**Kick-off: 48 V front-end rectifier module**

Telecom and test-rack customers need a plug-in rectifier that turns mains into 48 V DC. Four sit side by side in our 19-inch 1U shelf and share one bus. Staff swap one while the others carry the load. Volume is 10,000 a year.

**Performance**
- 2,500 W, as the shelf's bus is rated, from 180 to 264 V; at least 900 W down to 90 V. Each feed allows 16 A.
- Rides through 15 ms without mains at full load.
- At least 90% efficient.
- Full power in room air from −5 to 45 °C. Air enters at the front and leaves at the rear, at most 20 K warmer.
- If part of the cooling fails, it reports this and carries on at reduced power.
- IEC 62368-1, with at least 5 mm creepage between mains and output.

**Handling**
- At most 2.4 kg.
- Swapped from the aisle without tools, with at most 50 N by hand. A 100 N tug does no damage.
- Stays home under vibration.
- The rack door leaves 25 mm in front of the case when the module is shut in.

**The shelf (fixed)**
- Case 362 × 101.6 × 40.9 mm, each ±0.5.
- Rear plug 51939-030, centred 47.73 mm from the right side (seen from the front) and 13.41 mm above the base. It takes 72 N to mate.
- The shelf's floor runs 12 mm ahead of the case. It has two slots, 47.6 mm either side of centre, from 6 to 9.8 mm ahead of the case.

**Cost:** works cost of 190 euros.

**Shop and suppliers:** we have surface-mount and wave-solder lines, coil winding, a press shop with brakes and lasers, machining, and burn-in. Regular suppliers cover plastics moulding, castings, extrusions, springs, fasteners, cable, die-cut goods, painting and plating.

**Design reasoning**

**What the shelf and the mains leave us**

At 180 V and 92% efficiency, 2,500 W draws 2,500 / 0.92 / 180 = 15.1 A, just inside the 16 A feed. Below 180 V the controller holds the output to 1,000 W, about 12 A at 90 V. The loss at full power is 2,500 / 0.92 − 2,500 = 217 W. Neighbouring modules cover both sides, so all of it must leave with the air. I size the cooling for 50 °C air, a little above the brief.

**Air: two fans, at the front**

The rear plug is 81.3 mm wide and reaches 19.2 mm up the rear face. A 40 mm fan can't stand above it, so the fans go in front and blow through to a grid at the back. Three 40 mm fans need 120 mm of width; two fit, with room beside them for the lamps.

The case is only 38.9 mm high inside. Instead of choosing smaller fans, I cut windows in floor and cover, and the fans stand in them within the 40.9 mm height. I estimate 13.6 l/s through the module. In 50 °C air that gives a rise of 217 / (0.0136 × 1.09 × 1,005) = 15 K.

**Two sinks, with the magnetics between them**

One central sink would bring mains and output devices together. I put a sink along each side instead: mains devices on the right, output devices on the left. The board's copper isn't drawn yet; its layout must keep a strip 6.5 mm wide free between mains and output.

The primary sink takes the bridge (21 W), six MOSFETs (54 W) and the boost diode (12 W), 87 W in all. The output sink takes four diodes and two ORing MOSFETs, 52 W. The ORing MOSFETs cut a failed module off the shared bus. Both sinks are sawn from aluminium extrusion, a section each. Fourteen devices are held by spring clips over insulating pads, so no screw pierces the insulation.

**Ride-through sets the capacitors**

Full load for 15 ms, at 95% in the output stage, takes 2,500 × 0.015 / 0.95 = 39.5 J. Two 620 µF capacitors at 400 V hold 99 J and fall to about 310 V. Through the 15 : 3 transformer that is still 62 V for a 48 V output. A single capacitor would fall to about 180 V, or 36 V at the secondary, and fail.

They are 30 mm in diameter and 50 mm long. Only 32.8 mm is free above the board, so they lie down, in line with the hub of the left fan, where they block the least air.

**A case of thin steel**

An extruded aluminium sleeve would need every window and countersink milled. Galvanised steel gets them in the press, with the bends, so at 10,000 a year a progressive die serves the cost target. The case is a channel plus a cover that also forms the rear wall.

Channel and cover have nearly 0.1 m² of sheet. Going from 1 to 1.5 mm would add about 0.38 kg and bring the 2.15 kg module to 2.53 kg, over the limit. So it is 1 mm, with drawn collars where it takes threads.

**Current in the board, not in bars**

Separate busbars for 52 A mean more pieces and more joints. Four layers of 3 oz copper carry the current instead, with an estimated loss of 6 W. This also serves the cost target.

The solder ends stand 2.4 mm above the steel floor, and the tallest choke is 1.8 mm below the cover. A 0.5 mm polycarbonate film lines each.

**A handle that does the plugging**

Pushing the plug home directly takes 72 N, over the 50 N allowed. A fixed grip also needs some 25 mm behind its bar for fingers, and the door leaves 25 mm in all. So the handle is a bail that lies over the bezel when shut and swings 55° forward.

Each arm ends in a fork. Its toe drops into the shelf's slot and levers the module in. Its prong pushes on the floor's front edge and levers the module out. The bar is about 29 mm above the pivot and the floor about 11 mm below it, a ratio of 2.7. The hand's own push adds to the forks' push, so 72 N takes 72 / 3.7 = 19.5 N by hand. The prong also meets the floor about 10 mm before home and starts the handle upward, so the toe finds its slot.

100 N on the bar puts 270 N on the two forks, 135 N each. A push loads the toes, which are 2.5 × 2 mm with a lever of 2.9 mm: 135 × 2.9 / 2.08 = 190 MPa. A tug loads the prongs, with the same section and about the same lever. S355 strip, with 355 MPa yield, would bear that, but a pull at one end of the bar can put all 270 N on one fork: 270 × 2.9 / 2.08 = 376 MPa. So the handle is S460MC strip, with 460 MPa yield, which still takes the 1.6 mm bends.

**Latch, thumbscrew and plunger**

A stainless spring leaf catches a peg on the left arm. Pressing its pad frees the handle, and a bought plunger throws the handle at least 4° ajar. This moves the peg 0.9 mm, more than its 0.4 mm play in the leaf's window, so it doesn't catch again when the finger lets go. A captive thumbscrew, engaged 3.5 mm, locks the shut handle against vibration.

**A front that takes the pull**

The pivots carry hand and fork forces together, 370 N. A moulded plastic bezel would put this into plastic threads and leave a gap in the screening. I use die-cast zinc, screwed metal to metal onto a steel fan plate. One casting gives grilles, pivot bosses, latch stop and lamp holes. Drilling and tapping follow.

**Putting it together**

1. Screw the sinks to the board, clip on the power devices, then add magnetics, capacitors and cards, and solder. The leads are not strained afterwards.
2. Clinch the standoffs into the channel and lay in the film and the board. Screw the output sink to the wall first. The board's 3.5 mm holes let it float on its M3 screws until then.
3. Build the front as a unit: latch, bezel, plunger, lamps, fans, handle.
4. Slide the front in, plug in its leads, close the cover, drive the side screws and label.

**Check against the brief**

- Power and feed current: 2,500 W at 15.1 A, and 1,000 W on low mains, by calculation; to be tested.
- Ride-through: 15 ms by calculation at nominal capacitance, and 20% less still leaves 57 V at the secondary; to be tested.
- Efficiency: 92% estimated; to be tested.
- Temperature and air: 15 K rise and sinks at about 90 °C in 50 °C air are estimates; to be tested. Full power at −5 °C isn't shown; capacitors and fans must be rated for it.
- Cooling failure: to be tested. There are no flaps, so air leaks back through a dead fan and the flow falls to about half. The controller must report the dead fan and cut the power by the sinks' sensors. Leaving out flaps saves parts and depth, but the need stays open: the power that half the air can cool must be worked out, and flaps added if the module can't carry on.
- Creepage: the board's strip is planned at 6.5 mm against 5, to be checked on the layout. The whole module still needs its insulation test and IEC 62368-1 approval.
- Mass: 2.15 kg estimated, against 2.4. The sum must be completed with the board's undrawn copper, up to 0.11 kg, and small parts.
- Case: 362 × 101.6 mm, and 41.0 mm high over the labels, within ±0.5, met. The plug's position is met, at 47.73 and 13.41 mm as drawn. The toes clear the slots' front ends by only 0.1 mm; with ±0.5 on the length, the chain of tolerances from plug to toe must be worked out.
- Door: the latch pad stands furthest out, 18 mm of the 25, met. An undone thumbscrew reaches 21.7 mm.
- Hand force: about 25 N with the plunger, before friction; to be tested.
- 100 N tug: about 190 MPa in the prongs if both arms share it. One arm alone sees 376 MPa and would yield in S355; in S460MC, with 460 MPa yield, it holds by calculation, to be tested. On the shut handle, the tug puts up to 310 N on the latch, about 150 MPa beside its window, which spring steel bears.
- Vibration: to be tested. The latch holds the handle, not the shelf, so the module stays home only through the toes.
- Tools: none needed, as fingers work the latch pad and the thumbscrew, met.
- Cost: not costed against the 190 euros. Pressed sheet, the single casting and the heavy-copper board are meant to serve it; parts and labour must be added up before release.
- Radio noise: the seams are bare metal without gaskets, and most of the cover's edge is joined to the walls only at the screwed tabs, a weak spot to measure early.

design.py (build123d, millimetres) builds the pieces and their assembly, and ends with product, the parts list, where each made piece names the folder of its shop programs. Its other words: bodies: what moves as one, the first standing still; joins: how the copies of a body hold; joints: a tree, each at 0 in the pose drawn; after: joints that move first; holds_by: the pair that keeps a setting, or hand, or load; flexible: thin and springy; stops: copies that meet at the end of a range; followers: pushed along until they touch; cables: drawn only; order: each copy with the way it comes from, and how far; show: about six seconds of the product at work; stands: false if it is held, hung or bolted down; mounted: what a wall, door or bench holds; part_of: the larger machine; limbs: a latch, tab or flap that bends as part of its piece; yearly: how many are made in a year; spec: the ratings, loads, sizes and flows of such a product; tools: tool points with their payload. Part 1 of 2:

FILE: design.py
"""48 V, 2,500 W plug-in rectifier module for a 1U shelf. The rear face is x = 0, the latch side is -y."""
from math import atan, cos, degrees, radians, sin, tan
from build123d import *

# Case
LENGTH, WIDTH, HEIGHT = 362, 101.6, 40.9
T, BEND_R = 1, 1                            # galvanised sheet
WALL = WIDTH / 2 - T                        # inside face of a side wall
GAP = 0.1                                   # between the cover's edge and a wall
LAP_END = 170.5                             # behind this the cover lies on the far wall
TAB_Z, TAB_FOOT, RELIEF = 34.7, 30.7, 1.5   # the cover's tabs: screw height, lower edge, slot beside them
EAR_X, STAY_X = 353.3, 341.6                # the two side screws at the front
TABS = [(157, -1, 11), (255.7, -1, 10), (STAY_X, -1, 10), (176, 1, 8)]  # x, side, width
COVER_TABS = [(x, s * WALL, w) for x, s, w in TABS] + [(EAR_X, s * (WALL - T), 10.4) for s in (-1, 1)]  # the last lie inside the ears
REAR_SCREW = (5.6, 15.2)                    # x and z, in the far wall
REAR_FOOT = (-44, 5)                        # y and width of the rear wall's foot in the floor
TRIM_HOLES, TRIM_D = [(30.5, 6.4), (167.4, -47)], 6.4
CSK_D, CSK_DEPTH, HEAD_H = 5.4, 0.6, 0.9    # undercut countersunk screws
COLLAR_D, COLLAR_H = 4, 1.1                 # drawn and tapped M3, four turns; the radius at the mouth is left off
CORNER_NOTCH = 3                            # room for the handle's toes
VENT, VENT_PITCH, VENT_Z = (4.7, 4.8), (6, 5.8), 29  # exhaust grid
TEST_Z, TEST_WINDOW = 29, (6.6, 16.4)       # test connector

# Fans: standard 40 x 28, holes 32 apart
FAN, FAN_DEPTH, FAN_HOLES, FAN_FLANGE, FAN_PITCH, FAN_MIDDLE = 40, 28, 32, 4, 41, -2.9
FAN_Z, FAN_BACK = HEIGHT / 2, LENGTH - T - FAN_DEPTH
FANS = [(FAN_MIDDLE + s * FAN_PITCH / 2, FAN_Z) for s in (-1, 1)]
FAN_WINDOW = (FAN_DEPTH + T + 0.6, FAN_PITCH + FAN + 1)
FAN_SCREWS = [(FAN_MIDDLE + s * (FAN_PITCH - FAN_HOLES) / 2, FAN_Z + v * FAN_HOLES / 2) for v in (1, -1) for s in (-1, 1)]
LEAD_CLIPS = FAN_SCREWS[2:]                 # in the rear flanges
FAN_CSK_D, INLET_R = 6, 17.4

# Front pieces are drawn as seen from the aisle: (y, z, depth before the case)
FRONT = Location(Plane.YZ.offset(LENGTH))
FLANGE, FACE, NOSE = 2.4, 6, 11.2           # depths of the bezel
BODY_HALF, BODY_TOP, WING_Z, CAST_WALL, DRAFT = 46.2, 38, 14.8, 1.6, 1.5
GRILLE_DEPTH, GRILLE_BAR, INLET_FLAT = 8.4, 1.5, 1  # the inlets are flat under the handle
ACCESS_D = 6.4                              # the fan screws come out through the bezel
EAR_LENGTH, EAR_TOP, EAR_FOOT = 27, 38.5, (45.8, 13)  # the foot's inner edge and length
LAMP_Y, LAMP_ZS = 42, (21.5, 26.5, 31.5)
LAMP_SCREW_Z, LAMP_SOCKET_Z, LAMP_BOARD = 5.5, 13.8, (8, 33)
BAIL_T, BAIL_R, BAIL_BACK = 2, 1.6, 2.6     # handle
BAIL_TOP = HEIGHT - 0.5                     # its rear edge swings below the top of the case
ARM_Y = 48.6                                # inside face of an arm
JOGGLE_Z, JOGGLE_ANGLE = 15.8, 30
PIVOT_Z, PIVOT_DEPTH, PIVOT_PLAY, SWING = 10, (BAIL_BACK + NOSE) / 2, 0.2, 55
PIVOT_Y = ARM_Y - BAIL_T - PIVOT_PLAY       # the bezel's pivot faces
PIVOT_D, PIVOT_HEAD, PIVOT_SLOT, PIVOT_THREAD, PIVOT_SEAT = 5, (7, 1.5), 0.8, 4.5, 0.6
SHOULDER = PIVOT_SEAT + BAIL_T + 2 * PIVOT_PLAY
# Each arm ends in a fork. Its toe stands in a slot of the shelf's floor (depths 6 to 9.8) and levers the module in.
# Its prong bears on the floor's front edge (depth 12): it levers the module out, and swings the handle up when the module is pushed in.
TOE, TOE_W, TOE_BACK, HEEL_Z = 1.8, 2.5, 7.2, (7, 4)
PRONG, PRONG_ANGLE, FORK_Z = 12.5, 38, 2    # length from the pivot, angle from the plumb line, root of the fork
STOP_Z = PIVOT_Z - (PIVOT_DEPTH * cos(radians(SWING)) + TOE_BACK - PIVOT_DEPTH) / sin(radians(SWING))  # the toes stop under the fan plate's ears
BAIL_NOTCHES = [(-29.3, 5), (45.4, 2.4)]    # y, width
THUMB, THUMB_SEAT, FERRULE_D = (-43.2, 34), 10.2, 4.4
THUMB_TAB, THUMB_TAB_FOOT = (BAIL_R - ARM_Y, -36.3), 30  # the tab's sides and lower edge
KNOB_Z = THUMB_TRAVEL = 4
KNOB = (6.6, 5.5)
PLUNGER, PLUNGER_D, PLUNGER_SEAT, KICK = (-38.3, 35), 3, 9.2, 2.5  # throws the unlatched handle ajar
BEZEL_SCREWS = [THUMB, (32.8, 35.6), *[(FAN_MIDDLE + s * (FAN_PITCH + FAN_HOLES) / 2, FAN_Z - FAN_HOLES / 2) for s in (-1, 1)]]
LATCH_T, LATCH_W, LATCH_Z, LATCH_R, RAMP, RAMP_ANGLE = 0.5, 8, 23, 2, 4, 40
LATCH_TIP = 18                              # the finger pad stands clear of the handle's arm
LATCH_RIVETS, LATCH_ROOT, RIVET_HOLE = (-22.5, -16.5), -13.5, 2.1
PEG_D, PEG_H, PEG_PLAY = 3, 0.9, 0.4
LATCH_STOP, LATCH_TRAVEL = 10, 2.3          # depth of the bezel's stop, and the leaf's way to it
LATCH_STOP_Y = -WALL + T + LATCH_T + LATCH_TRAVEL
LABEL_T, RATING_LABEL, SEAL_LABEL, HANDLE_LABEL = 0.1, (43.5, 76.2), 19, (6, 32)
RATING_AT, SEAL_X, HANDLE_LABEL_Y = (304.3, -1.8), 172, 2.5

# Inside
PCB, STANDOFF, LINER_T, PAD_T, LEAD = 1.6, 5, 0.5, 0.3, 3.2
DECK = STANDOFF + PCB                       # top of the power board
BOARD_REAR, BOARD_FRONT, BOARD_HALF, TONGUE = 2, 326, 48, (331, 38)
PLUG_Y, PLUG_Z, PLUG_OUT, PLUG_W, PLUG_H = WIDTH / 2 - 47.73, 13.41, 8.4, 81.3, 11.6  # blade connector 51939-030
GUIDE_Y, PLUG_EAR, PITCH = 36.3, 4, 2.54
BLADES = dict(P1=27.94, P2=20.32, P3=12.7, P4=-9.52, P5=-15.87, P6=-22.22, P7=-28.57)  # line, neutral, earth, +48 V twice, return twice
PLUG_SCREWS = [(9.5, PLUG_Y + s * GUIDE_Y) for s in (-1, 1)]
EARTH_SCREWS = [(22, 16), (150, 31)]        # earth the case, and from it the primary heat sink
BOARD_SCREWS = [(162.8, -33), (267.5, -36.5), (321, -42), (326.5, 43.5)]
STANDOFFS, BOARD_HOLE = PLUG_SCREWS + EARTH_SCREWS + BOARD_SCREWS, 3.5  # the board floats on its screws until the output sink lies on the wall
SINK_Y, SINK_H, SPINE, FIN_Z = 25.8, 32, 4.5, 3.4  # the devices' face, and heights above the board
SINKS = {  # side, ends along x, width, fin thickness and pitch; the primary sink stands clear of its wall
    "Primary": (1, (155.5, 321.5), 22.5, 1.2, 4), "Output": (-1, (20.5, 130), WALL - SINK_Y, 1.5, 6)}
SINK_FOOT, SINK_FOOT_W, SINK_TOE = 6.5, 6, 20.5  # two ribs stand on the board, clear of the devices' solder pads
FOOT_SCREWS = {"Primary": (159.5, 245.5, 317.5), "Output": (126, 57)}  # from under the board; the first is the earth
FOOT_HOLES = [(x, SINKS[name][0] * (SINK_Y + SINK_FOOT)) for name, xs in FOOT_SCREWS.items() for x in xs]
WALL_SCREW_XS, WALL_SCREW_ZS, WALL_THREAD, SINK_CSK, FIN_TIP = (38.5, 84, 114.5), (16, 28), 5, 3.8, (7, 4.8)  # the output sink
SENSORS, LUG_T, LUG_LENGTH = {"Primary": (159.8, 13.4), "Output": (126, 12.4)}, 0.5, 12  # x, and height between two fins
SENSOR_SOCKETS = [(158, -8), (158, -22)]
PADS, PAD_Z = {"Primary": (164.5, 321.5), "Output": (20.5, 121.5)}, (0.6, 30)
DEVICE_T, DEVICE_BACK, DEVICE_RISE, DEVICE_H = 5, 2.7, 4.5, 21  # TO-247, standing on the shoulders of its leads
DEVICE_Y = SINK_Y - PAD_T - DEVICE_BACK
PRIMARY_XS, OUTPUT_XS = [175.5 + 17.5 * i for i in range(7)] + [305.5], [29 + 16.5 * i for i in range(6)]
CLIP_XS = {"Primary": PRIMARY_XS[:7] + [PRIMARY_XS[7] + s * 6 for s in (-1, 1)], "Output": OUTPUT_XS}  # the bridge has two
CLIP_T, CLIP_W, GROOVE, GROOVE_Z, GROOVE_LIP = 0.6, 10, 2.2, 25, 0.6  # the clips hook into a groove at the back of the spine
CAN_D, CAN_LENGTH, CAN_Y = 30, 50, -22      # the bulk capacitors lie in line with the near fan's hub
CONTROL_CARD, PFC_CARD = (-47, 50, 32), (-16, 16, 28)  # rear and front edge from the header, height
CARD_NOTCH, HEADER_RISE = (15, 14), 4
LEAD_SOCKETS = [(306, -43.5), (293, -43.5), (280, -43.5)]  # near fan, far fan, lamps
LEAD_D, LEAD_ZS, CLIP_DEPTH, WASHER_T = 2.6, (8, 10.7), 4.8, 0.4

TAILS = [5 + PITCH * i for i in range(4)]
to_247 = {1: [(-5.45, 0)], 2: [(0, 0)], 3: [(5.45, 0)]}
header_pins = lambda n: {2 * i + r + 1: [((i - (n - 1) / 2) * PITCH, -(r + 0.5) * PITCH)] for i in range(n) for r in (0, 1)}
FITTED = {  # bought parts on the power board: lead diameter, leads by pin, and (x, y, angle) of each copy
    "Rear connector": (0.7, {**{p: [(x, y + s * PITCH / 2) for x in TAILS for s in (-1, 1)] for p, y in BLADES.items()},
                             **{f"{r}{c + 1}": [(x, (3 - c) * PITCH)] for r, x in zip("ABCD", TAILS) for c in range(6)}}, [(0, PLUG_Y, 0)]),
    "Fuse": (1, {1: [(-19, 0)], 2: [(19, 0)]}, [(40, 43.5, 0), (40, 34.3, 0)]),
    "Filter choke": (1.4, {1: [(-6, 7)], 2: [(6, 7)], 3: [(-6, -7)], 4: [(6, -7)]}, [(71.5, 34.5, 0), (103, 34.5, 0)]),
    "Mains bridge": (1, {1: [(-12.5, 0)], 2: [(-2.5, 0)], 3: [(5, 0)], 4: [(12.5, 0)]}, [(PRIMARY_XS[7], DEVICE_Y, 0)]),
    "Boost choke": (1.6, {1: [(11, 0)], 2: [(-11, 0)]}, [(300, 7, 0), (268, 7, 0)]),
    "Switch MOSFET": (1.2, to_247, [(PRIMARY_XS[i], DEVICE_Y, 0) for i in (5, 6, 0, 1, 2, 3)]),
    "Boost diode": (1.2, to_247, [(PRIMARY_XS[4], DEVICE_Y, 0)]),
    "Bulk capacitor": (1.7, {1: [(0, 5)], 2: [(0, -5)]}, [(264.5, CAN_Y, 0), (270.5, CAN_Y, 180)]),
    "Main transformer": (1.6, {1: [(13, 17.5)], 2: [(4, 17.5)], **{3 + i: [(13 * (i - 1) + x, -17) for x in (-3.5, 0, 3.5)] for i in range(3)}}, [(134, 1, 0)]),
    "Gate transformer": (0.6, {1: [(-2.5, -6.5)], 2: [(2.5, -6.5)], **{3 + i: [(x, 6.5)] for i, x in enumerate((-6.5, -4, 4, 6.5))}}, [(181, 8, 0), (205, 8, 0)]),
    "Current transformer": (1.2, {1: [(3.5, 6.5)], 2: [(-3.5, 6.5)], 3: [(-2.5, -6.5)], 4: [(2.5, -6.5)]}, [(161.5, 8, 0)]),
    "Standby transformer": (0.8, {**{1 + i: [(9, 7.5 - 5 * i)] for i in range(4)}, 5: [(-9, 5)], 6: [(-9, -5)]}, [(195, -18, 0)]),
    "Output diode": (1.2, to_247, [(x, -DEVICE_Y, 180) for x in OUTPUT_XS[2:]]),
    "ORing MOSFET": (1.2, to_247, [(x, -DEVICE_Y, 180) for x in OUTPUT_XS[:2]]),
    "Output choke": (2, {1: [(11, y) for y in (-4, 0, 4)], 2: [(-11, y) for y in (-4, 0, 4)]}, [(96.5, -6.5, 0)]),
    "Control header": (0.7, header_pins(20), [(49, 9.9, 0)]),
    "PFC header": (0.7, header_pins(5), [(235, 7, 0)])}
HOLE_PLAY = 0.3
UP = (Align.CENTER, Align.CENTER, Align.MIN)
DOWN = (Align.CENTER, Align.CENTER, Align.MAX)

SIDE_SCREWS = {  # x, side, z
    "cover": [(x, s, TAB_Z) for x, s, _ in TABS] + [(EAR_X, s, TAB_Z) for s in (-1, 1)] + [(STAY_X, 1, TAB_Z), (REAR_SCREW[0], 1, REAR_SCREW[1])],
    "sinks": [(x, -1, z) for x in WALL_SCREW_XS for z in WALL_SCREW_ZS]}


def facing(x, y, z):
    """A place on a side of the product, its z axis pointing outward."""
    return Location((x, y, z), (-90 if y > 0 else 90, 0, 0))


def sideways(y, z, depth):
    """The same, for the front pieces."""
    return Location((y, z, depth), (0, 90 if y > 0 else -90, 0))


def seats(name):
    return [Location((x, y, DECK), (0, 0, angle)) for x, y, angle in FITTED[name][2]]


def leads(name):
    return [p for pin in FITTED[name][1].values() for p in pin]


def bent(points, t=T, r=BEND_R):
    """The section of a strip that is bent along a middle line."""
    with BuildSketch() as section:
        with BuildLine():
            FilletPolyline(*points, radius=r + t / 2)
        trace(line_width=t)
    return section.sketch


def make_chassis():
    with BuildPart() as chassis:
        y = WALL + T / 2
        with BuildSketch(Plane.YZ):
            add(bent([(-y, HEIGHT), (-y, T / 2), (y, T / 2), (y, HEIGHT)]))
        extrude(amount=LENGTH)
        with Locations((0, y, HEIGHT)):
            Box(2 * LAP_END + 2 * GAP, 2 * T, 2 * T, mode=Mode.SUBTRACT)
        with BuildSketch():
            with Locations((LENGTH, FAN_MIDDLE)):
                RectangleRounded(2 * FAN_WINDOW[0], FAN_WINDOW[1], 0.5)
            with Locations((LENGTH, -WALL), (LENGTH, WALL)):
                Rectangle(2 * CORNER_NOTCH, 2 * (WALL - BODY_HALF))
            with Locations((0, REAR_FOOT[0])):
                Rectangle(2 * (T + GAP), REAR_FOOT[1] + 4 * GAP)
            with Locations((0, PLUG_Y)):
                Rectangle(2 * (BEND_R + T + RELIEF), PLUG_W + 2 * RELIEF)
            with Locations(STANDOFFS):
                Circle(2.1)  # clinched standoffs
        extrude(amount=CORNER_NOTCH, mode=Mode.SUBTRACT)
        with BuildSketch(Plane.XZ.offset(-PLUG_Y)):  # a lip shuts the way under the connector
            add(bent([(BEND_R + T + RELIEF, T / 2), (T / 2, T / 2), (T / 2, DECK - 4 * GAP)]))
        extrude(amount=PLUG_W / 2, both=True)
        with Locations([facing(x, s * WIDTH / 2, z) for screws in SIDE_SCREWS.values() for x, s, z in screws]):
            CounterSinkHole(CSK_D / 2 - CSK_DEPTH, CSK_D / 2, T, 90)
    return chassis.part


def make_cover():
    top, bend, front = HEIGHT - T / 2, BEND_R + T, LENGTH - T - 2 * GAP
    with BuildPart() as cover:
        with BuildSketch(Plane.XY.offset(HEIGHT)):
            with Locations((bend, 0)):
                Rectangle(front - bend, 2 * (WALL - GAP), align=(Align.MIN, Align.CENTER))
                Rectangle(LAP_END - bend, WIDTH / 2, align=Align.MIN)
            with Locations((LENGTH, FAN_MIDDLE)):
                RectangleRounded(2 * FAN_WINDOW[0], FAN_WINDOW[1], 0.5, mode=Mode.SUBTRACT)
            for x, y, w in COVER_TABS:
                with Locations((x, y)):
                    Rectangle(w, 2 * bend, mode=Mode.SUBTRACT)
                    with GridLocations(w + RELIEF, 0, 2, 1):
                        RectangleRounded(RELIEF, 2 * bend + RELIEF, 0.5, mode=Mode.SUBTRACT)
            with Locations((front, -WALL), (front, WALL)):
                Rectangle(2 * RELIEF, 2 * (bend + T) + RELIEF, mode=Mode.SUBTRACT)
            with Locations((TRIM_HOLES[1][0] - TRIM_D / 2, -WALL)):
                Rectangle(TRIM_D, 2 * bend + RELIEF, mode=Mode.SUBTRACT)
            with Locations(TRIM_HOLES):
                Circle(TRIM_D / 2, mode=Mode.SUBTRACT)
        extrude(amount=-T)
        for x, y, w in COVER_TABS:
            s = 1 if y > 0 else -1
            with BuildSketch(Plane.YZ.offset(x)):
                add(bent([(y - s * (bend + T), top), (y - s * T / 2, top), (y - s * T / 2, TAB_FOOT)]))
            extrude(amount=w / 2, both=True)
        # Rear wall with its grid and ear
        half, ear_x, ear_z, ear_w = WALL - bend - T / 2, *REAR_SCREW, 2 * (TAB_Z - TAB_FOOT)
        with BuildSketch(Plane.XZ):
            add(bent([(bend + T, top), (T / 2, top), (T / 2, T + 2 * GAP)]))
        extrude(amount=half + T / 2, both=True)
        with Locations((T / 2, REAR_FOOT[0], GAP)):
            Box(T, REAR_FOOT[1], T + GAP, align=UP)
        with BuildSketch(Plane.XY.offset(ear_z)):
            add(bent([(T / 2, half), (T / 2, WALL - T / 2), (ear_x + ear_w / 2, WALL - T / 2)]))
        extrude(amount=ear_w / 2, both=True)
        with BuildSketch(Plane.YZ):
            test_y = TRIM_HOLES[0][1] + 1
            for s, count in ((-1, 8), (1, 6)):
                with Locations((test_y + s * ((TEST_WINDOW[0] - VENT[0]) / 2 + (count + 1) / 2 * VENT_PITCH[0]), VENT_Z)):
                    with GridLocations(*VENT_PITCH, count, 3):
                        RectangleRounded(*VENT, 0.5)
            with Locations((-43, VENT_Z - 3 * VENT_PITCH[1])), GridLocations(*VENT_PITCH, 1, 3):
                RectangleRounded(*VENT, 0.5)
            with Locations((test_y, TEST_Z)):
                RectangleRounded(*TEST_WINDOW, 0.5)
            with Locations((PLUG_Y, 0)):
                RectangleRounded(PLUG_W + 0.8, 2 * PLUG_Z + PLUG_H + 0.8, 0.5)
        extrude(amount=T, mode=Mode.SUBTRACT)
        with Locations([facing(x, y, TAB_Z) for x, y, _ in COVER_TABS] + [facing(ear_x, WALL, ear_z)]):
            Cylinder(COLLAR_D / 2, T + COLLAR_H, align=DOWN)
            Hole(1.5, T + COLLAR_H)
    return cover.part


def make_fan_plate():  # carries fans, lamps and latch
    y, back = WALL - T / 2, -EAR_LENGTH
    with BuildPart() as plate:
        with BuildSketch(Plane.XZ.offset(-EAR_TOP)):
            add(bent([(-y, back), (-y, -T / 2), (y, -T / 2), (y, back)]))
        extrude(amount=EAR_TOP - STOP_Z)
        with BuildSketch(Plane.XY.offset(back)):  # feet on the floor: the handle's pull can't tip the plate about its screws
            for s in (-1, 1):
                add(bent([(s * y, STOP_Z), (s * y, 1.5 * T), (s * EAR_FOOT[0], 1.5 * T)]))
        extrude(amount=EAR_FOOT[1])
        with BuildSketch():
            with Locations((0, T + GAP)):
                Rectangle(2 * BODY_HALF - 2 * PIVOT_PLAY, HEIGHT - T - GAP, align=(Align.CENTER, Align.MIN))
            with Locations((FAN_MIDDLE, 0)):
                Rectangle(FAN_WINDOW[1] - 1, HEIGHT, align=(Align.CENTER, Align.MIN))
        extrude(amount=-T)
        with BuildSketch():
            with Locations(FANS):
                Circle(INLET_R)
            with Locations((LAMP_Y, LAMP_SCREW_Z)):
                Circle(2.1)
            with Locations((LAMP_Y, LAMP_ZS[1])):
                SlotCenterToCenter(LAMP_ZS[2] - LAMP_ZS[0], 4.4, rotation=90)
            with Locations((-WALL, LATCH_Z)):
                RectangleRounded(10, LATCH_W + 1, 0.5)
        extrude(amount=-3 * T, mode=Mode.SUBTRACT)
        with Locations((-y, TAB_FOOT - 1, STAY_X - LENGTH + 6)):  # room for the cover's tab
            Box(2 * T, HEIGHT, EAR_LENGTH, align=(Align.CENTER, Align.MIN, Align.MAX), mode=Mode.SUBTRACT)
        with Locations(FAN_SCREWS):
            CounterSinkHole(FAN_CSK_D / 2 - CSK_DEPTH, FAN_CSK_D / 2, T, 90)
        with Locations([Location((*p, -T), (180, 0, 0)) for p in BEZEL_SCREWS]):
            CounterSinkHole(CSK_D / 2 - CSK_DEPTH, CSK_D / 2, T, 90)
        with Locations([sideways(s * WALL, TAB_Z, EAR_X - LENGTH) for s in (-1, 1)]):
            Hole(1.9, T)
        with Locations(sideways(WALL, TAB_Z, STAY_X - LENGTH)):
            Cylinder(COLLAR_D / 2, T + COLLAR_H, align=DOWN)
            Hole(1.5, T + COLLAR_H)
        with Locations([sideways(-WALL, LATCH_Z, depth) for depth in LATCH_RIVETS]):
            CounterSinkHole(RIVET_HOLE / 2, RIVET_HOLE / 2 + CSK_DEPTH, T, 90)
    return plate.part


def inlets(r):
    with BuildSketch() as rounds, Locations(FANS):
        Circle(r)
        with Locations((0, r)):
            Rectangle(2 * r, 2 * INLET_FLAT, mode=Mode.SUBTRACT)
    return rounds.sketch


def make_bezel_cores():  # air inlets and pockets, open to the rear
    with BuildPart() as cores:
        with BuildSketch():
            add(inlets(INLET_R))
        extrude(amount=GRILLE_DEPTH, taper=3)
        with BuildSketch() as pockets:
            with Locations((FAN_MIDDLE, FAN_Z)):
                Rectangle(15, FAN_HOLES - ACCESS_D - 2 * CAST_WALL - 0.6)
                Rectangle(FAN_PITCH, 8, mode=Mode.SUBTRACT)
            with Locations(FANS):
                Circle(INLET_R + CAST_WALL, mode=Mode.SUBTRACT)
            with Locations((LAMP_Y - 0.3, LAMP_ZS[1] - 0.5)):
                Rectangle(6, 21)
            fillet(pockets.vertices(), 0.8)
        extrude(amount=FACE - CAST_WALL, taper=3)
    return cores.part

def make_bezel(tapped=True):
    with BuildPart() as bezel:
        with BuildSketch() as flange:
            Rectangle(2 * BODY_HALF, HEIGHT, align=(Align.CENTER, Align.MIN))
            with Locations((0, WING_Z)):
                Rectangle(WIDTH, HEIGHT - WING_Z, align=(Align.CENTER, Align.MIN))
            fillet(flange.vertices(), 0.8)
        extrude(amount=FLANGE, taper=DRAFT)
        with Locations([(*p, 0) for p in FAN_SCREWS]):
            Cone(ACCESS_D / 2, ACCESS_D / 2 + 0.1, FLANGE, align=UP, mode=Mode.SUBTRACT)
        with BuildSketch(Plane.XY.offset(FLANGE)):
            with Locations((0, 0.3)):
                RectangleRounded(2 * BODY_HALF - 0.6, BODY_TOP - 0.3, 1.5, align=(Align.CENTER, Align.MIN))
            with Locations((FAN_MIDDLE, 0), (FAN_MIDDLE, HEIGHT)):
                RectangleRounded(FAN_PITCH - FAN_HOLES + ACCESS_D + 0.6, HEIGHT - FAN_HOLES + ACCESS_D + 0.6, ACCESS_D / 2 + 0.3, mode=Mode.SUBTRACT)
        extrude(amount=FACE - FLANGE, taper=DRAFT)
        with BuildSketch(), Locations([(s * (PIVOT_Y - 4), PIVOT_Z) for s in (-1, 1)]):
            RectangleRounded(8 + 2 * PIVOT_DEPTH * tan(radians(1)), PIVOT_D + 2.4, 0.6)
        extrude(amount=PIVOT_DEPTH + PIVOT_D / 2 + 1.2, taper=1)
        for place, r, seat in ((THUMB, 2.6, THUMB_SEAT), (PLUNGER, 2.7, PLUNGER_SEAT)):
            with BuildSketch(Plane.XY.offset(FACE)), Locations(place):
                Circle(r)
            extrude(amount=seat - FACE, taper=DRAFT)
        with BuildSketch(Plane.XY.offset(FLANGE)), Locations((LATCH_STOP_Y + 0.9, LATCH_Z)):  # stop for the latch
            Rectangle(2.6, LATCH_W)
        extrude(amount=LATCH_STOP - FLANGE, taper=DRAFT)
        with BuildSketch(Plane.XY.offset(FACE)):
            add(inlets(INLET_R + 0.9))
        extrude(amount=NOSE - FACE, taper=1)
        add(make_bezel_cores(), mode=Mode.SUBTRACT)
        with BuildSketch(Plane.XY.offset(GRILLE_DEPTH)):  # grilles: a hub, a ring and a cross
            add(inlets(INLET_R - 0.6))
            with Locations(FANS):
                Circle(10.5 + GRILLE_BAR / 2, mode=Mode.SUBTRACT)
                Circle(10.5 - GRILLE_BAR / 2)
                Circle(4.5, mode=Mode.SUBTRACT)
                Rectangle(FAN, GRILLE_BAR, mode=Mode.SUBTRACT)
                Rectangle(GRILLE_BAR, FAN, mode=Mode.SUBTRACT)
        extrude(amount=NOSE - GRILLE_DEPTH, taper=-2, mode=Mode.SUBTRACT)
        with BuildSketch(), Locations((LATCH_STOP_Y - LATCH_STOP * tan(radians(1)), LATCH_Z)):  # the latch's slot
            RectangleRounded(LATCH_T + LATCH_TRAVEL + 0.3, LATCH_W + 1.4, 0.5, align=(Align.MAX, Align.CENTER))
        extrude(amount=LATCH_STOP, taper=-1, mode=Mode.SUBTRACT)
        with Locations([(LAMP_Y, z, FACE) for z in LAMP_ZS]):
            Cone(1.6, 1.7, CAST_WALL, align=DOWN, mode=Mode.SUBTRACT)
        if tapped:
            with Locations(BEZEL_SCREWS):
                Hole(1.5)
            with Locations(PLUNGER):
                Hole(PLUNGER_D / 2)
            with Locations([sideways(s * PIVOT_Y, PIVOT_Z, PIVOT_DEPTH) for s in (-1, 1)]):  # the shoulders stand in flat seats
                Hole(PIVOT_D / 2 + 0.05, PIVOT_SEAT)
                Hole(1.5, PIVOT_SEAT + PIVOT_THREAD + 0.8)
                Hole(1.25, PIVOT_SEAT + PIVOT_THREAD + 1.6)
    return bezel.part


def make_handle():
    upper, lower, top = ARM_Y + BAIL_T / 2, ARM_Y - BAIL_T / 2, BAIL_TOP - BAIL_T / 2
    rise, bend = BAIL_T / 2 / tan(radians(JOGGLE_ANGLE)), BAIL_R + BAIL_T
    arm = [(lower, -TOE), (lower, JOGGLE_Z - rise), (upper, JOGGLE_Z + rise), (upper, top)]
    root, toe_front, (left, right) = THUMB_SEAT - BAIL_R, TOE_BACK + TOE_W, THUMB_TAB
    with BuildPart() as handle:
        with BuildSketch(Plane.XY.offset(BAIL_BACK)):
            add(bent([(-y, z) for y, z in arm] + arm[::-1], BAIL_T, BAIL_R))
        extrude(amount=LATCH_TIP)
        with BuildSketch(Plane.ZY) as side:  # heels, toes and prongs
            Polygon((BAIL_BACK, BAIL_TOP), (BAIL_BACK, HEEL_Z[0]), (TOE_BACK, HEEL_Z[1]), (TOE_BACK, -TOE),
                    (toe_front, -TOE), (toe_front, FORK_Z), (NOSE, FORK_Z), (NOSE, BAIL_TOP), align=None)
            fillet(side.vertices().group_by(Axis.Y)[0], 1)
            with Locations(Location((PIVOT_DEPTH, PIVOT_Z, 0), (0, 0, PRONG_ANGLE))):
                RectangleRounded(TOE_W, PRONG, 1, align=(Align.CENTER, Align.MAX))
            with Locations((toe_front + 1, FORK_Z - 1)):
                Circle(1, mode=Mode.SUBTRACT)
        extrude(amount=WIDTH / 2, both=True, mode=Mode.INTERSECT)
        with Locations((right + BAIL_T + 0.5, BAIL_TOP - bend - 0.5, root - 0.2)):  # reliefs on both sides of the tab
            Box(WIDTH / 2, HEIGHT, NOSE, align=(Align.MAX, Align.MIN, Align.MIN), mode=Mode.SUBTRACT)
        with BuildPart() as tab:  # for the thumbscrew and the plunger
            with BuildSketch(Plane.ZY):
                add(bent([(BAIL_BACK, top), (THUMB_SEAT + BAIL_T / 2, top), (THUMB_SEAT + BAIL_T / 2, THUMB_TAB_FOOT)], BAIL_T, BAIL_R))
            extrude(amount=WIDTH / 2)
            with BuildSketch() as front:
                Polygon((left, HEIGHT), (left, THUMB_TAB_FOOT), (right - 4.5, THUMB_TAB_FOOT), (right, THUMB_TAB_FOOT + 4.5), (right, HEIGHT), align=None)
                fillet(front.vertices().sort_by(Axis.Y)[:3], 3)
            extrude(amount=LATCH_TIP, mode=Mode.INTERSECT)
        with Locations((*THUMB, THUMB_SEAT)):
            Cylinder(FERRULE_D / 2, BAIL_T, align=UP, mode=Mode.SUBTRACT)
        for y, w in BAIL_NOTCHES:
            with Locations((y, top, BAIL_BACK)):
                Box(w, 2 * BAIL_T, 3.2, mode=Mode.SUBTRACT)
        with Locations([sideways(s * ARM_Y, PIVOT_Z, PIVOT_DEPTH) for s in (-1, 1)]):
            Hole((PIVOT_D + PIVOT_PLAY) / 2, BAIL_T)
        with Locations(sideways(-ARM_Y, LATCH_Z, PIVOT_DEPTH)):  # half-sheared peg for the latch
            Cylinder(PEG_D / 2, PEG_H, align=DOWN)
        with Locations(sideways(-ARM_Y - BAIL_T, LATCH_Z, PIVOT_DEPTH)):
            Hole(PEG_D / 2, PEG_H)
    return handle.part


def make_latch():  # spring leaf
    y, a = -WALL + T + LATCH_T / 2, radians(RAMP_ANGLE)
    with BuildPart() as latch:
        with BuildSketch(Plane.XZ):
            add(bent([(y, 1 - EAR_LENGTH), (y, NOSE), (y + RAMP * sin(a), NOSE + RAMP * cos(a)), (y + RAMP * sin(a), LATCH_TIP)], LATCH_T, LATCH_R))
        extrude(amount=LATCH_W / 2, both=True)
        fillet(latch.edges().filter_by(lambda e: abs(e.length - LATCH_T) < 0.01).group_by(Axis.Z)[-1], 2.5)
        with BuildSketch(Plane.ZY.offset(-y)):
            with Locations((PIVOT_DEPTH, 0)):
                RectangleRounded(PEG_D + 2 * PEG_PLAY, PEG_D + 2 * PEG_PLAY, 0.5)
            with Locations([(depth, 0) for depth in LATCH_RIVETS]):
                Circle(RIVET_HOLE / 2)
        extrude(amount=LATCH_T, both=True, mode=Mode.SUBTRACT)
    return latch.part


def make_pivot_screw():  # M3 shoulder screw; z = 0 is the shoulder's face
    with BuildPart() as screw:
        Cylinder(1.5, PIVOT_THREAD, align=DOWN)
        chamfer(screw.edges().sort_by(Axis.Z)[0], 0.3)
        Cylinder(PIVOT_D / 2, SHOULDER, align=UP)
        with Locations((0, 0, SHOULDER)):
            Cylinder(PIVOT_HEAD[0] / 2, PIVOT_HEAD[1], align=UP)
        chamfer(screw.edges().sort_by(Axis.Z)[-1], 0.3)
        with Locations((0, 0, SHOULDER + PIVOT_HEAD[1])):
            Box(PIVOT_HEAD[0], PIVOT_SLOT, PIVOT_SLOT, align=DOWN, mode=Mode.SUBTRACT)
    return screw.part


def along_sink(name, x):
    """A place along the case, measured from the middle of a sink."""
    side, ends, *_ = SINKS[name]
    return side * (x - sum(ends) / 2)


def make_sink(name):  # y runs from the devices to the wall
    _, (start, end), width, fin, pitch = SINKS[name]
    wall_xs = WALL_SCREW_XS if name == "Output" else []
    with BuildPart() as sink:
        with BuildSketch(Plane.YZ) as section:
            with Locations((0, FIN_Z - fin / 2)):
                Rectangle(SPINE, SINK_H - 1 - FIN_Z + fin / 2, align=Align.MIN)
            with Locations((SPINE, SINK_H)):
                Rectangle(2, SINK_H - FIN_Z - (GROOVE_Z - FIN_Z) // pitch * pitch, align=(Align.MIN, Align.MAX))
            for z in [FIN_Z + i * pitch for i in range(round((SINK_H - FIN_Z) / pitch))] + [SINK_H - fin / 2]:
                with Locations((SPINE, z)):  # the upper fins leave room for the cover's tabs
                    Rectangle((WALL - SINK_Y - 4.5 if z + DECK > TAB_FOOT else width) - SPINE, fin, align=(Align.MIN, Align.CENTER))
            for y, w in ((SINK_FOOT, SINK_FOOT_W), (SINK_TOE, fin)):
                with Locations((y, 0)):
                    Rectangle(w, FIN_Z, align=(Align.CENTER, Align.MIN))
            if wall_xs:
                with Locations([(width, z - DECK) for z in WALL_SCREW_ZS]):
                    Rectangle(*FIN_TIP, align=(Align.MAX, Align.CENTER))
            with Locations((SPINE, GROOVE_Z)):
                Rectangle(GROOVE, 2.6, align=(Align.MAX, Align.MIN), mode=Mode.SUBTRACT)
                Rectangle(GROOVE - GROOVE_LIP, SINK_H, align=(Align.MAX, Align.MIN), mode=Mode.SUBTRACT)
            fillet(section.vertices(), 0.28)
        extrude(amount=(end - start) / 2, both=True)
        with Locations([Location((along_sink(name, x), SINK_FOOT, 0), (180, 0, 0)) for x in FOOT_SCREWS[name]]):
            Hole(1.5, FIN_Z + 2)
        with Locations(Location((along_sink(name, SENSORS[name][0]), 0, SENSORS[name][1]), (90, 0, 0))):
            Hole(1.5, SPINE + 2)
        for x in wall_xs:
            with Locations([facing(along_sink(name, x), width, z - DECK) for z in WALL_SCREW_ZS]):
                CounterSinkHole(1.5, SINK_CSK / 2, WALL_THREAD, 90)
                Hole(1.25, WALL_THREAD + 0.8)
    return sink.part


def make_pad(name):  # self-adhesive and unpierced
    with BuildPart() as pad:
        with BuildSketch():
            RectangleRounded(PADS[name][1] - PADS[name][0], PAD_Z[1] - PAD_Z[0], 1)
        extrude(amount=PAD_T)
    return pad.part


def make_liner(holes, d, half, length):  # insulating film
    with BuildPart() as liner:
        with BuildSketch():
            with Locations((BOARD_REAR + 1, 0)):
                RectangleRounded(length, 2 * half, 2, align=(Align.MIN, Align.CENTER))
            with Locations(holes):
                Circle(d / 2, mode=Mode.SUBTRACT)
        extrude(amount=LINER_T)
    return liner.part


def make_floor_liner():
    return make_liner(STANDOFFS, 5, WALL - BEND_R - 0.5, TONGUE[0] - BOARD_REAR)


def make_cover_liner():
    return make_liner(TRIM_HOLES[:1], TRIM_D + 2, 43.5, BOARD_FRONT)


def make_label(length, width, radius):
    with BuildPart() as label:
        with BuildSketch():
            RectangleRounded(length, width, radius)
        extrude(amount=LABEL_T)
    return label.part


def make_rating_label():
    return make_label(*RATING_LABEL, 2)


def make_seal_label():
    return make_label(SEAL_LABEL, SEAL_LABEL, 0.5)


def make_handle_label():
    return make_label(*HANDLE_LABEL, 2.5)


def make_power_board():
    with BuildPart() as board:
        with BuildSketch() as outline:
            Polygon((BOARD_REAR, -BOARD_HALF), (BOARD_FRONT, -BOARD_HALF), (BOARD_FRONT, TONGUE[1]), TONGUE,
                    (TONGUE[0], BOARD_HALF), (BOARD_REAR, BOARD_HALF), align=None)
            fillet(outline.vertices(), 1)
            with Locations(STANDOFFS + FOOT_HOLES):
                Circle(BOARD_HOLE / 2, mode=Mode.SUBTRACT)
            for name, (d, _, _) in FITTED.items():
                with Locations([Pos(Z=-DECK) * seat for seat in seats(name)]), Locations(leads(name)):
                    Circle((d + HOLE_PLAY) / 2, mode=Mode.SUBTRACT)
        extrude(amount=PCB)
    return board.part


def card_holes(header):
    return {pin: [(x, HEADER_RISE - y - PITCH / 2)] for pin, [(x, y)] in FITTED[header][1].items()}


def make_card(header, rear, front, height, notch=None):
    with BuildPart() as card:
        with BuildSketch() as outline:
            with Locations((rear, 0)):
                Rectangle(front - rear, height, align=Align.MIN)
                if notch:
                    Rectangle(*notch, align=Align.MIN, mode=Mode.SUBTRACT)
            fillet(outline.vertices(), 1)
            with Locations([p for [p] in card_holes(header).values()]):
                Circle((FITTED[header][0] + HOLE_PLAY) / 2, mode=Mode.SUBTRACT)
        extrude(amount=PCB)
    return card.part


def make_control_card():
    return make_card("Control header", *CONTROL_CARD, CARD_NOTCH)


def make_pfc_card():
    return make_card("PFC header", *PFC_CARD)


def make_lamp_board():
    with BuildPart() as board:
        with BuildSketch():
            with Locations((0, LAMP_SCREW_Z - LAMP_BOARD[0] / 2)):
                RectangleRounded(*LAMP_BOARD, 1, align=(Align.CENTER, Align.MIN))
            with Locations((0, LAMP_SCREW_Z)):
                Circle(1.6, mode=Mode.SUBTRACT)
            with Locations([(0, z) for z in LAMP_ZS]), GridLocations(PITCH, 0, 2, 1):
                Circle(0.45, mode=Mode.SUBTRACT)
        extrude(amount=PCB)
    return board.part


# Bought parts

def make_fan_frame():  # z = 0 is the inlet face
    with BuildPart() as frame:
        with BuildSketch():
            RectangleRounded(FAN, FAN, 2)
        extrude(amount=-FAN_DEPTH)
        with BuildSketch(Plane.XY.offset(-FAN_FLANGE)):
            Rectangle(FAN, FAN)
            Circle(21.4, mode=Mode.SUBTRACT)
        extrude(amount=2 * FAN_FLANGE - FAN_DEPTH, mode=Mode.SUBTRACT)
        Hole(19)
        with GridLocations(FAN_HOLES, FAN_HOLES, 2, 2):
            Hole(1.75)
        with Locations((0, 0, -FAN_DEPTH)):
            Cylinder(10, 8, align=UP)
            Cylinder(4, 22, align=UP)
            Box(FAN - 1, 1.5, 6, align=UP)
            Box(1.5, FAN - 1, 6, align=UP)
    return frame.part


def make_fan_rotor():
    with BuildPart() as rotor:
        with Locations((0, 0, -2)):
            Cylinder(10, 17.5, align=DOWN)
        fillet(rotor.edges().sort_by(Axis.Z)[-1], 2)
        with BuildSketch(Plane.XY.offset(-18), mode=Mode.PRIVATE) as root, Locations((14, 0)):
            Rectangle(8.8, 1.4)
        with PolarLocations(0, 5):
            add(Solid.extrude_linear_with_rotation(root.sketch.face(), (0, 0, 0), (0, 0, 13), 55))
        with Locations((0, 0, -5.9)):
            Cylinder(4.05, FAN_DEPTH, align=DOWN, mode=Mode.SUBTRACT)
    return rotor.part


def make_plunger():  # z = 0 is under its collar
    with BuildPart() as plunger:
        Cylinder(PLUNGER_D / 2 + 0.3, 0.5, align=UP)
        Cylinder(PLUNGER_D / 2 + 0.01, 8.5, align=DOWN)
        Cylinder(1.05, 10, mode=Mode.SUBTRACT)
    return plunger.part


def make_plunger_pin():  # pressed in by the closed handle
    with BuildPart() as pin:
        with Locations((0, 0, THUMB_SEAT - PLUNGER_SEAT)):
            Cylinder(1, 5.9, align=DOWN)
        fillet(pin.edges().sort_by(Axis.Z)[-1], 0.8)
    return pin.part


def make_device_clip():  # as fitted, measured like its sink
    back, top, face = SPINE - CLIP_T / 2, SINK_H - CLIP_T, -PAD_T - DEVICE_T - 0.1
    with BuildPart() as clip:
        with BuildSketch(Plane.YZ):
            add(bent([(back - 0.9, GROOVE_Z + 0.4), (SPINE - GROOVE, GROOVE_Z + 1.5), (back, GROOVE_Z + 3.5), (back, top),
                      (face - 1.7, top), (face, 14), (face - 1.5, 11.5)], CLIP_T, CLIP_T))
        extrude(amount=CLIP_W / 2, both=True)
    return clip.part


def make_sensor():  # thermistor in a ring lug
    with BuildPart() as sensor:
        Cylinder(3.5, LUG_T, align=UP)
        Box(3, LUG_LENGTH, LUG_T, align=(Align.CENTER, Align.MIN, Align.MIN))
        Hole(1.6)
        with Locations(Location((0, LUG_LENGTH, 2), (90, 0, 0))):
            Cylinder(1.9, LUG_LENGTH - 4.5, align=UP)
    return sensor.part


def make_lead_clip():  # z = 0 is the fan's rear face
    with BuildPart() as clip:
        with BuildSketch(Plane.ZY):
            with Locations((-CLIP_DEPTH / 2, -2.5)):
                RectangleRounded(CLIP_DEPTH, 11.2, 1, align=(Align.CENTER, Align.MIN))
            with Locations((-CLIP_DEPTH / 2, sum(LEAD_ZS) / 2 - LEAD_CLIPS[0][1])):
                RectangleRounded(LEAD_D + 0.4, 2 * LEAD_D + 0.4, 1, mode=Mode.SUBTRACT)
                Rectangle(1, 5, align=(Align.CENTER, Align.MIN), mode=Mode.SUBTRACT)
        extrude(amount=2, both=True)
        Cylinder(1.7, FAN_FLANGE, align=UP)
        with Locations((0, 0, FAN_FLANGE)):
            Cone(2.15, 1.2, 2.5, align=UP)
        Box(1.2, 5, 2 * FAN_FLANGE, align=UP, mode=Mode.SUBTRACT)
    return clip.part


def make_earth_washer():  # its teeth are drawn flat
    with BuildPart() as washer:
        Cylinder(3, WASHER_T, align=UP)
        Hole(1.6)
    return washer.part


def make_ferrule():  # z = 0 is the face of the handle's tab; its thread keeps the undone screw drawn back
    with BuildPart() as ferrule:
        Cylinder(2.5, KNOB_Z, align=UP)
        Cylinder(FERRULE_D / 2 + 0.02, BAIL_T, align=DOWN)
        Hole(1.15)
        with Locations((0, 0, THUMB_TRAVEL - 0.5)):
            Cylinder(1.5, KNOB_Z + BAIL_T, align=DOWN, mode=Mode.SUBTRACT)
    return ferrule.part


def make_thumbscrew():  # undone; its knob goes down over the ferrule
    with BuildPart() as screw:
        with Locations((0, 0, KNOB_Z)):
            Cylinder(KNOB[0] / 2, KNOB[1], align=UP)
            chamfer(screw.edges().filter_by(GeomType.CIRCLE), 0.4)
            Cylinder(2.55, THUMB_TRAVEL, align=UP, mode=Mode.SUBTRACT)
        with PolarLocations(KNOB[0] / 2, 24):
            Box(0.3, 0.3, 30, rotation=(0, 0, 45), mode=Mode.SUBTRACT)
        with Locations((0, 0, KNOB_Z + KNOB[1])):
            Box(0.8, 7, 0.8, align=DOWN, mode=Mode.SUBTRACT)
        Cylinder(1.1, KNOB_Z + THUMB_TRAVEL, align=UP)
        with Locations((0, 0, THUMB_TRAVEL - 0.5)):
            Cylinder(1.5, THUMB_TRAVEL + BAIL_T - 1, align=DOWN)
    return screw.part


def make_flat_screw(d, length, head):  # undercut countersunk head, cross recess
    with BuildPart() as screw:
        Cone(head / 2 - HEAD_H, head / 2, HEAD_H, align=DOWN)
        Cylinder(d / 2, length, align=DOWN)
        chamfer(screw.edges().sort_by(Axis.Z)[0], 0.3)
        with BuildSketch(Plane.XZ, Plane.YZ):
            Polygon((-d / 2, 0), (0, -d / 2), (d / 2, 0), align=None)
        extrude(amount=0.3, both=True, mode=Mode.SUBTRACT)
    return screw.part


def make_pan_screw(length):  # ISO 7045 M3
    with BuildPart() as screw:
        Cylinder(2.8, 2.4, align=UP)
        fillet(screw.edges().sort_by(Axis.Z)[-1], 1.2)
        Cylinder(1.5, length, align=DOWN)
        with BuildSketch(Plane.XZ, Plane.YZ):
            Polygon((-1.5, 2.4), (0, 0.6), (1.5, 2.4), align=None)
        extrude(amount=0.3, both=True, mode=Mode.SUBTRACT)
    return screw.part


def make_rivet():  # as set
    with BuildPart() as rivet:
        Cone(RIVET_HOLE / 2, RIVET_HOLE / 2 + CSK_DEPTH, CSK_DEPTH, align=DOWN)
        Cylinder(1, T + LATCH_T, align=DOWN)
        with Locations((0, 0, -T - LATCH_T)):
            Cylinder(1.6, 0.8, align=DOWN)
    return rivet.part


def make_standoff():
    with BuildPart() as standoff:
        Cylinder(2.1, STANDOFF, align=UP)
        Hole(1.5)
    return standoff.part


def make_lamp():  # 3 mm LED on a spacer
    spacer = STANDOFF + FACE - CAST_WALL - 0.4
    with BuildPart() as lamp:
        Cylinder(1.5, spacer + 4.2, align=UP)
        fillet(lamp.edges().sort_by(Axis.Z)[-1], 1.4)
        Cylinder(1.9, spacer, align=UP)
        with GridLocations(PITCH, 0, 2, 1):
            Cylinder(0.3, PCB + 1, align=DOWN)
    return lamp.part


def with_leads(name, body, rise=1):
    """A part that stands on the power board, with its leads through it."""
    with BuildPart() as part:
        add(body)
        with Locations((0, 0, -LEAD)), Locations(leads(name)):
            Cylinder(FITTED[name][0] / 2, LEAD + rise, align=UP)
    return part.part

def make_device(name, width=15.9):  # TO-247, or the flat bridge
    with BuildPart() as body:
        with Locations((0, DEVICE_BACK, DEVICE_RISE)):
            Box(width, DEVICE_T, DEVICE_H, align=(Align.CENTER, Align.MAX, Align.MIN))
        with Locations(facing(0, DEVICE_BACK, DEVICE_RISE + DEVICE_H - 6.2)):
            Hole(1.8)
        with Locations(leads(name)):
            Box(2.2, 0.6, DEVICE_RISE, align=UP)
    return with_leads(name, body.part)


def make_toroid(name, d, thick, base, plane=Plane.XZ):
    with BuildPart() as body:
        with BuildSketch(plane):
            Circle(d / 2)
            Circle(d / 6, mode=Mode.SUBTRACT)
        extrude(amount=thick / 2, both=True)
        fillet(body.edges().filter_by(GeomType.CIRCLE), d / 8)
        with Locations((0, 0, -d / 2 - 0.5)):
            Box(*base, 2, align=UP)
    return with_leads(name, Pos(Z=d / 2 + 0.5) * body.part)


def make_transformer(name, core, height, bobbin, along_y=True):
    """Ferrite E core round a wound bobbin, on a pin base."""
    with BuildPart() as body:
        Box(*bobbin, 2, align=UP)
        with Locations(Location((0, 0, height / 2), (0, 0, 0 if along_y else 90))):
            Box(core, core * 0.85, height / 2)
            Box(core * 0.7, core * 0.55, height - 1)
        fillet(body.edges().group_by(Axis.Z)[-1], height / 6)
    return with_leads(name, body.part)


def make_block(name, *size):
    with BuildPart() as body:
        Box(*size, align=UP)
        fillet(body.edges().filter_by(Axis.Z), 1)
    return with_leads(name, body.part)


def make_bulk_capacitor():  # lies on the board, on terminals that are bent down
    with BuildPart() as body:
        with Locations(Location((-3, 0, CAN_D / 2), (0, -90, 0))):
            Cylinder(CAN_D / 2, CAN_LENGTH, align=UP)
        fillet(body.edges().filter_by(GeomType.CIRCLE), 1)
        with Locations([(0, y, CAN_D / 2) for _, y in leads("Bulk capacitor")]):
            Box(3, 1.5, 0.8, align=(Align.MAX, Align.CENTER, Align.MAX))
    return with_leads("Bulk capacitor", body.part, CAN_D / 2)


def make_fuse():  # 3AB cartridge, 6.3 x 32, with axial leads
    with BuildPart() as body, Locations(Location((0, 0, 3.15), (0, 90, 0))):
        Cylinder(3.15, 32)
        Cylinder(0.5, 39.2)
    return with_leads("Fuse", body.part, 3.15)


def make_header(name):  # right-angle pin header, 2.54 pitch; y = 0 is the card's face
    d, pins, _ = FITTED[name]
    with BuildPart() as body:
        Box(len(pins) / 2 * PITCH, 2 * PITCH, 2.5, align=(Align.CENTER, Align.MAX, Align.MIN))
        for (x, y), [(_, z)] in zip(leads(name), card_holes(name).values()):
            with Locations((x, y, 0)):
                Box(0.6, 0.6, z + 0.3, align=UP)
            with Locations((x, y, z)):
                Box(0.6, LEAD - 0.5 - y, 0.6, align=(Align.CENTER, Align.MIN, Align.CENTER))
    return with_leads(name, body.part)


def make_rear_connector():  # 51939-030: earth stands foremost, the signal pins furthest back
    z, shroud = PLUG_Z - DECK, 2 * GUIDE_Y - 8
    with BuildPart() as body:
        Box(16, PLUG_W, PLUG_EAR, align=(Align.MIN, Align.CENTER, Align.MIN))
        with Locations((0, 0, z)):
            Box(4, PLUG_W, PLUG_H, align=(Align.MIN, Align.CENTER, Align.CENTER))
            Box(15, shroud, PLUG_H, align=(Align.MIN, Align.CENTER, Align.CENTER))
        with BuildSketch(Plane.YZ), Locations((0, z)):
            Rectangle(shroud, PLUG_H)
            Rectangle(shroud - 2, PLUG_H - 2, mode=Mode.SUBTRACT)
        extrude(amount=-PLUG_OUT)
        with Locations([Location((0, s * GUIDE_Y, z), (0, -90, 0)) for s in (-1, 1)]):
            Cylinder(3, PLUG_OUT - 2.5, align=UP)
            with Locations((0, 0, PLUG_OUT - 2.5)):
                Cone(3, 1, 2.5, align=UP)
        for pin, y in BLADES.items():
            with Locations((0, y, z)):
                Box(6.3 if pin == "P3" else 5.3, 1.8, 7.6, align=(Align.MAX, Align.CENTER, Align.CENTER))
        with BuildSketch(Plane.YZ), Locations((PITCH / 2, z)), GridLocations(PITCH, PITCH, 6, 4):
            Rectangle(0.6, 0.6)
        extrude(amount=-4)
        with Locations([(x, y - PLUG_Y, PLUG_EAR) for x, y in PLUG_SCREWS]):
            Hole(BOARD_HOLE / 2)
    return with_leads("Rear connector", body.part)


def on_sink(name, x=None, z=0):
    """A place on the face of a sink, at its middle or at x."""
    side, ends, *_ = SINKS[name]
    return Location((x or sum(ends) / 2, side * SINK_Y, DECK + z), (0, 0, 90 - 90 * side))


if __name__ == "__main__":
    case_screw, short_screw, long_screw = make_flat_screw(3, 5, CSK_D), make_pan_screw(6), make_pan_screw(10)
    fan_screw, fan_frame, fan_rotor = make_flat_screw(4.2, 12, FAN_CSK_D), make_fan_frame(), make_fan_rotor()
    standoff, rivet, lamp, pivot_screw = make_standoff(), make_rivet(), make_lamp(), make_pivot_screw()
    washer, clip, device_clip, sensor = make_earth_washer(), make_lead_clip(), make_device_clip(), make_sensor()
    on_board = lambda name, part: [seat * part for seat in seats(name)]
    upright, inverted, on_card = Rot(X=90), Rot(X=180), Location((0, PCB, 0), (90, 0, 0))
    assembly = Compound(children=[
        Location() * make_chassis(),  # Chassis-1
        Location() * make_cover(),  # Cover-1
        FRONT * make_fan_plate(),  # Fan plate-1
        FRONT * make_bezel(),  # Bezel-1
        FRONT * make_handle(),  # Handle-1
        FRONT * Pos(0, LATCH_Z) * make_latch(),  # Latch-1
        *[FRONT * sideways(-WALL, LATCH_Z, depth) * rivet for depth in LATCH_RIVETS],  # Rivet
        *[FRONT * sideways(s * (PIVOT_Y - PIVOT_SEAT), PIVOT_Z, PIVOT_DEPTH) * pivot_screw for s in (-1, 1)],  # Pivot screw
        FRONT * Pos(*THUMB, THUMB_SEAT + BAIL_T) * make_ferrule(),  # Ferrule-1
        FRONT * Pos(*THUMB, THUMB_SEAT + BAIL_T) * make_thumbscrew(),  # Thumbscrew-1
        FRONT * Pos(*PLUNGER, PLUNGER_SEAT) * make_plunger(),  # Plunger-1
        FRONT * Pos(*PLUNGER, PLUNGER_SEAT) * make_plunger_pin(),  # Plunger pin-1
        *[FRONT * Pos(*p, -T) * fan_frame for p in FANS],  # Fan frame
        *[FRONT * Pos(*p, -T) * fan_rotor for p in FANS],  # Fan rotor
        *[FRONT * Pos(*p) * fan_screw for p in FAN_SCREWS],  # Fan screw
        *[FRONT * Pos(*p, -T) * inverted * case_screw for p in BEZEL_SCREWS],  # Bezel screw
        *[FRONT * Pos(*p, -T - FAN_DEPTH) * clip for p in LEAD_CLIPS],  # Lead clip
        FRONT * Pos(LAMP_Y, 0, -STANDOFF - PCB) * make_lamp_board(),  # Lamp board-1
        FRONT * Pos(LAMP_Y, LAMP_ZS[0], -STANDOFF) * lamp,  # Red lamp-1
        *[FRONT * Pos(LAMP_Y, z, -STANDOFF) * lamp for z in LAMP_ZS[1:]],  # Green lamp
        FRONT * Location((LAMP_Y, LAMP_SCREW_Z, 0), (180, 0, 0)) * standoff,  # Standoff-1
        *[Pos(*p) * standoff for p in STANDOFFS],  # Standoff
        FRONT * Location((LAMP_Y, LAMP_SCREW_Z, -STANDOFF - PCB), (180, 0, 0)) * short_screw,  # Board screw-1
        *[Pos(*p, DECK) * short_screw for p in BOARD_SCREWS],  # Board screw
        *[Pos(*p, STANDOFF) * inverted * short_screw for p in FOOT_HOLES[1:]],  # Sink screw
        *[Pos(*p, DECK) * washer for p in EARTH_SCREWS],  # Earth washer
        Pos(*FOOT_HOLES[0], STANDOFF) * inverted * washer,  # Earth washer-3
        *[Pos(*p, DECK + WASHER_T) * short_screw for p in EARTH_SCREWS],  # Earth screw
        Pos(*FOOT_HOLES[0], STANDOFF - WASHER_T) * inverted * short_screw,  # Earth screw-3
        *[Pos(*p, DECK + PLUG_EAR) * long_screw for p in PLUG_SCREWS],  # Connector screw
        *[facing(x, s * WIDTH / 2, z) * case_screw for x, s, z in SIDE_SCREWS["cover"]],  # Cover screw
        *[facing(x, s * WIDTH / 2, z) * case_screw for x, s, z in SIDE_SCREWS["sinks"]],  # Wall screw
        Pos(Z=T) * make_floor_liner(),  # Floor liner-1
        Pos(Z=HEIGHT - T - LINER_T) * make_cover_liner(),  # Cover liner-1
        Pos(*RATING_AT, HEIGHT) * make_rating_label(),  # Rating label-1
        Pos(SEAL_X, (WIDTH - SEAL_LABEL) / 2, HEIGHT) * make_seal_label(),  # Seal label-1
        Pos(LENGTH + PIVOT_DEPTH, HANDLE_LABEL_Y, BAIL_TOP) * make_handle_label(),  # Handle label-1
        Pos(Z=STANDOFF) * make_power_board(),  # Power board-1
        on_sink("Primary") * make_sink("Primary"),  # Primary heat sink-1
        on_sink("Output") * make_sink("Output"),  # Output heat sink-1
        on_sink("Primary", sum(PADS["Primary"]) / 2, sum(PAD_Z) / 2) * upright * make_pad("Primary"),  # Primary thermal pad-1
        on_sink("Output", sum(PADS["Output"]) / 2, sum(PAD_Z) / 2) * upright * make_pad("Output"),  # Output thermal pad-1
        *[on_sink(name, x) * device_clip for name, xs in CLIP_XS.items() for x in xs],  # Device clip
        *[on_sink(name, *p) * upright * sensor for name, p in SENSORS.items()],  # Heat sensor
        *[on_sink(name, *p) * upright * Pos(Z=LUG_T) * short_screw for name, p in SENSORS.items()],  # Sensor screw
        *on_board("Switch MOSFET", make_device("Switch MOSFET")),  # Switch MOSFET
        *on_board("Boost diode", make_device("Boost diode")),  # Boost diode
        *on_board("Mains bridge", make_device("Mains bridge", 30)),  # Mains bridge
        *on_board("Output diode", make_device("Output diode")),  # Output diode
        *on_board("ORing MOSFET", make_device("ORing MOSFET")),  # ORing MOSFET
        *on_board("Rear connector", make_rear_connector()),  # Rear connector
        *on_board("Fuse", make_fuse()),  # Fuse
        *on_board("Filter choke", make_toroid("Filter choke", 25, 15, (17, 20), Plane.YZ)),  # Filter choke
        *on_board("Boost choke", make_toroid("Boost choke", 31, 17, (27, 17))),  # Boost choke
        *on_board("Output choke", make_toroid("Output choke", 31, 20, (27, 17))),  # Output choke
        *on_board("Bulk capacitor", make_bulk_capacitor()),  # Bulk capacitor
        *on_board("Main transformer", make_transformer("Main transformer", 40, 31, (38, 40))),  # Main transformer
        *on_board("Standby transformer", make_transformer("Standby transformer", 25, 20, (23, 22), False)),  # Standby transformer
        *on_board("Gate transformer", make_block("Gate transformer", 17, 17, 12)),  # Gate transformer
        *on_board("Current transformer", make_block("Current transformer", 12, 17, 14)),  # Current transformer
        *on_board("Control header", make_header("Control header")),  # Control header
        *on_board("PFC header", make_header("PFC header")),  # PFC header
        seats("Control header")[0] * on_card * make_control_card(),  # Control card-1
        seats("PFC header")[0] * on_card * make_pfc_card(),  # PFC card-1
    ])
    assembly.move(Pos(Z=TOE))  # the toes touch the floor


def at(x, y, z):
    return [x, y, z + TOE]


def copies(name, first, last=None):
    return [f"{name}-{n}" for n in range(first, (last or first) + 1)]
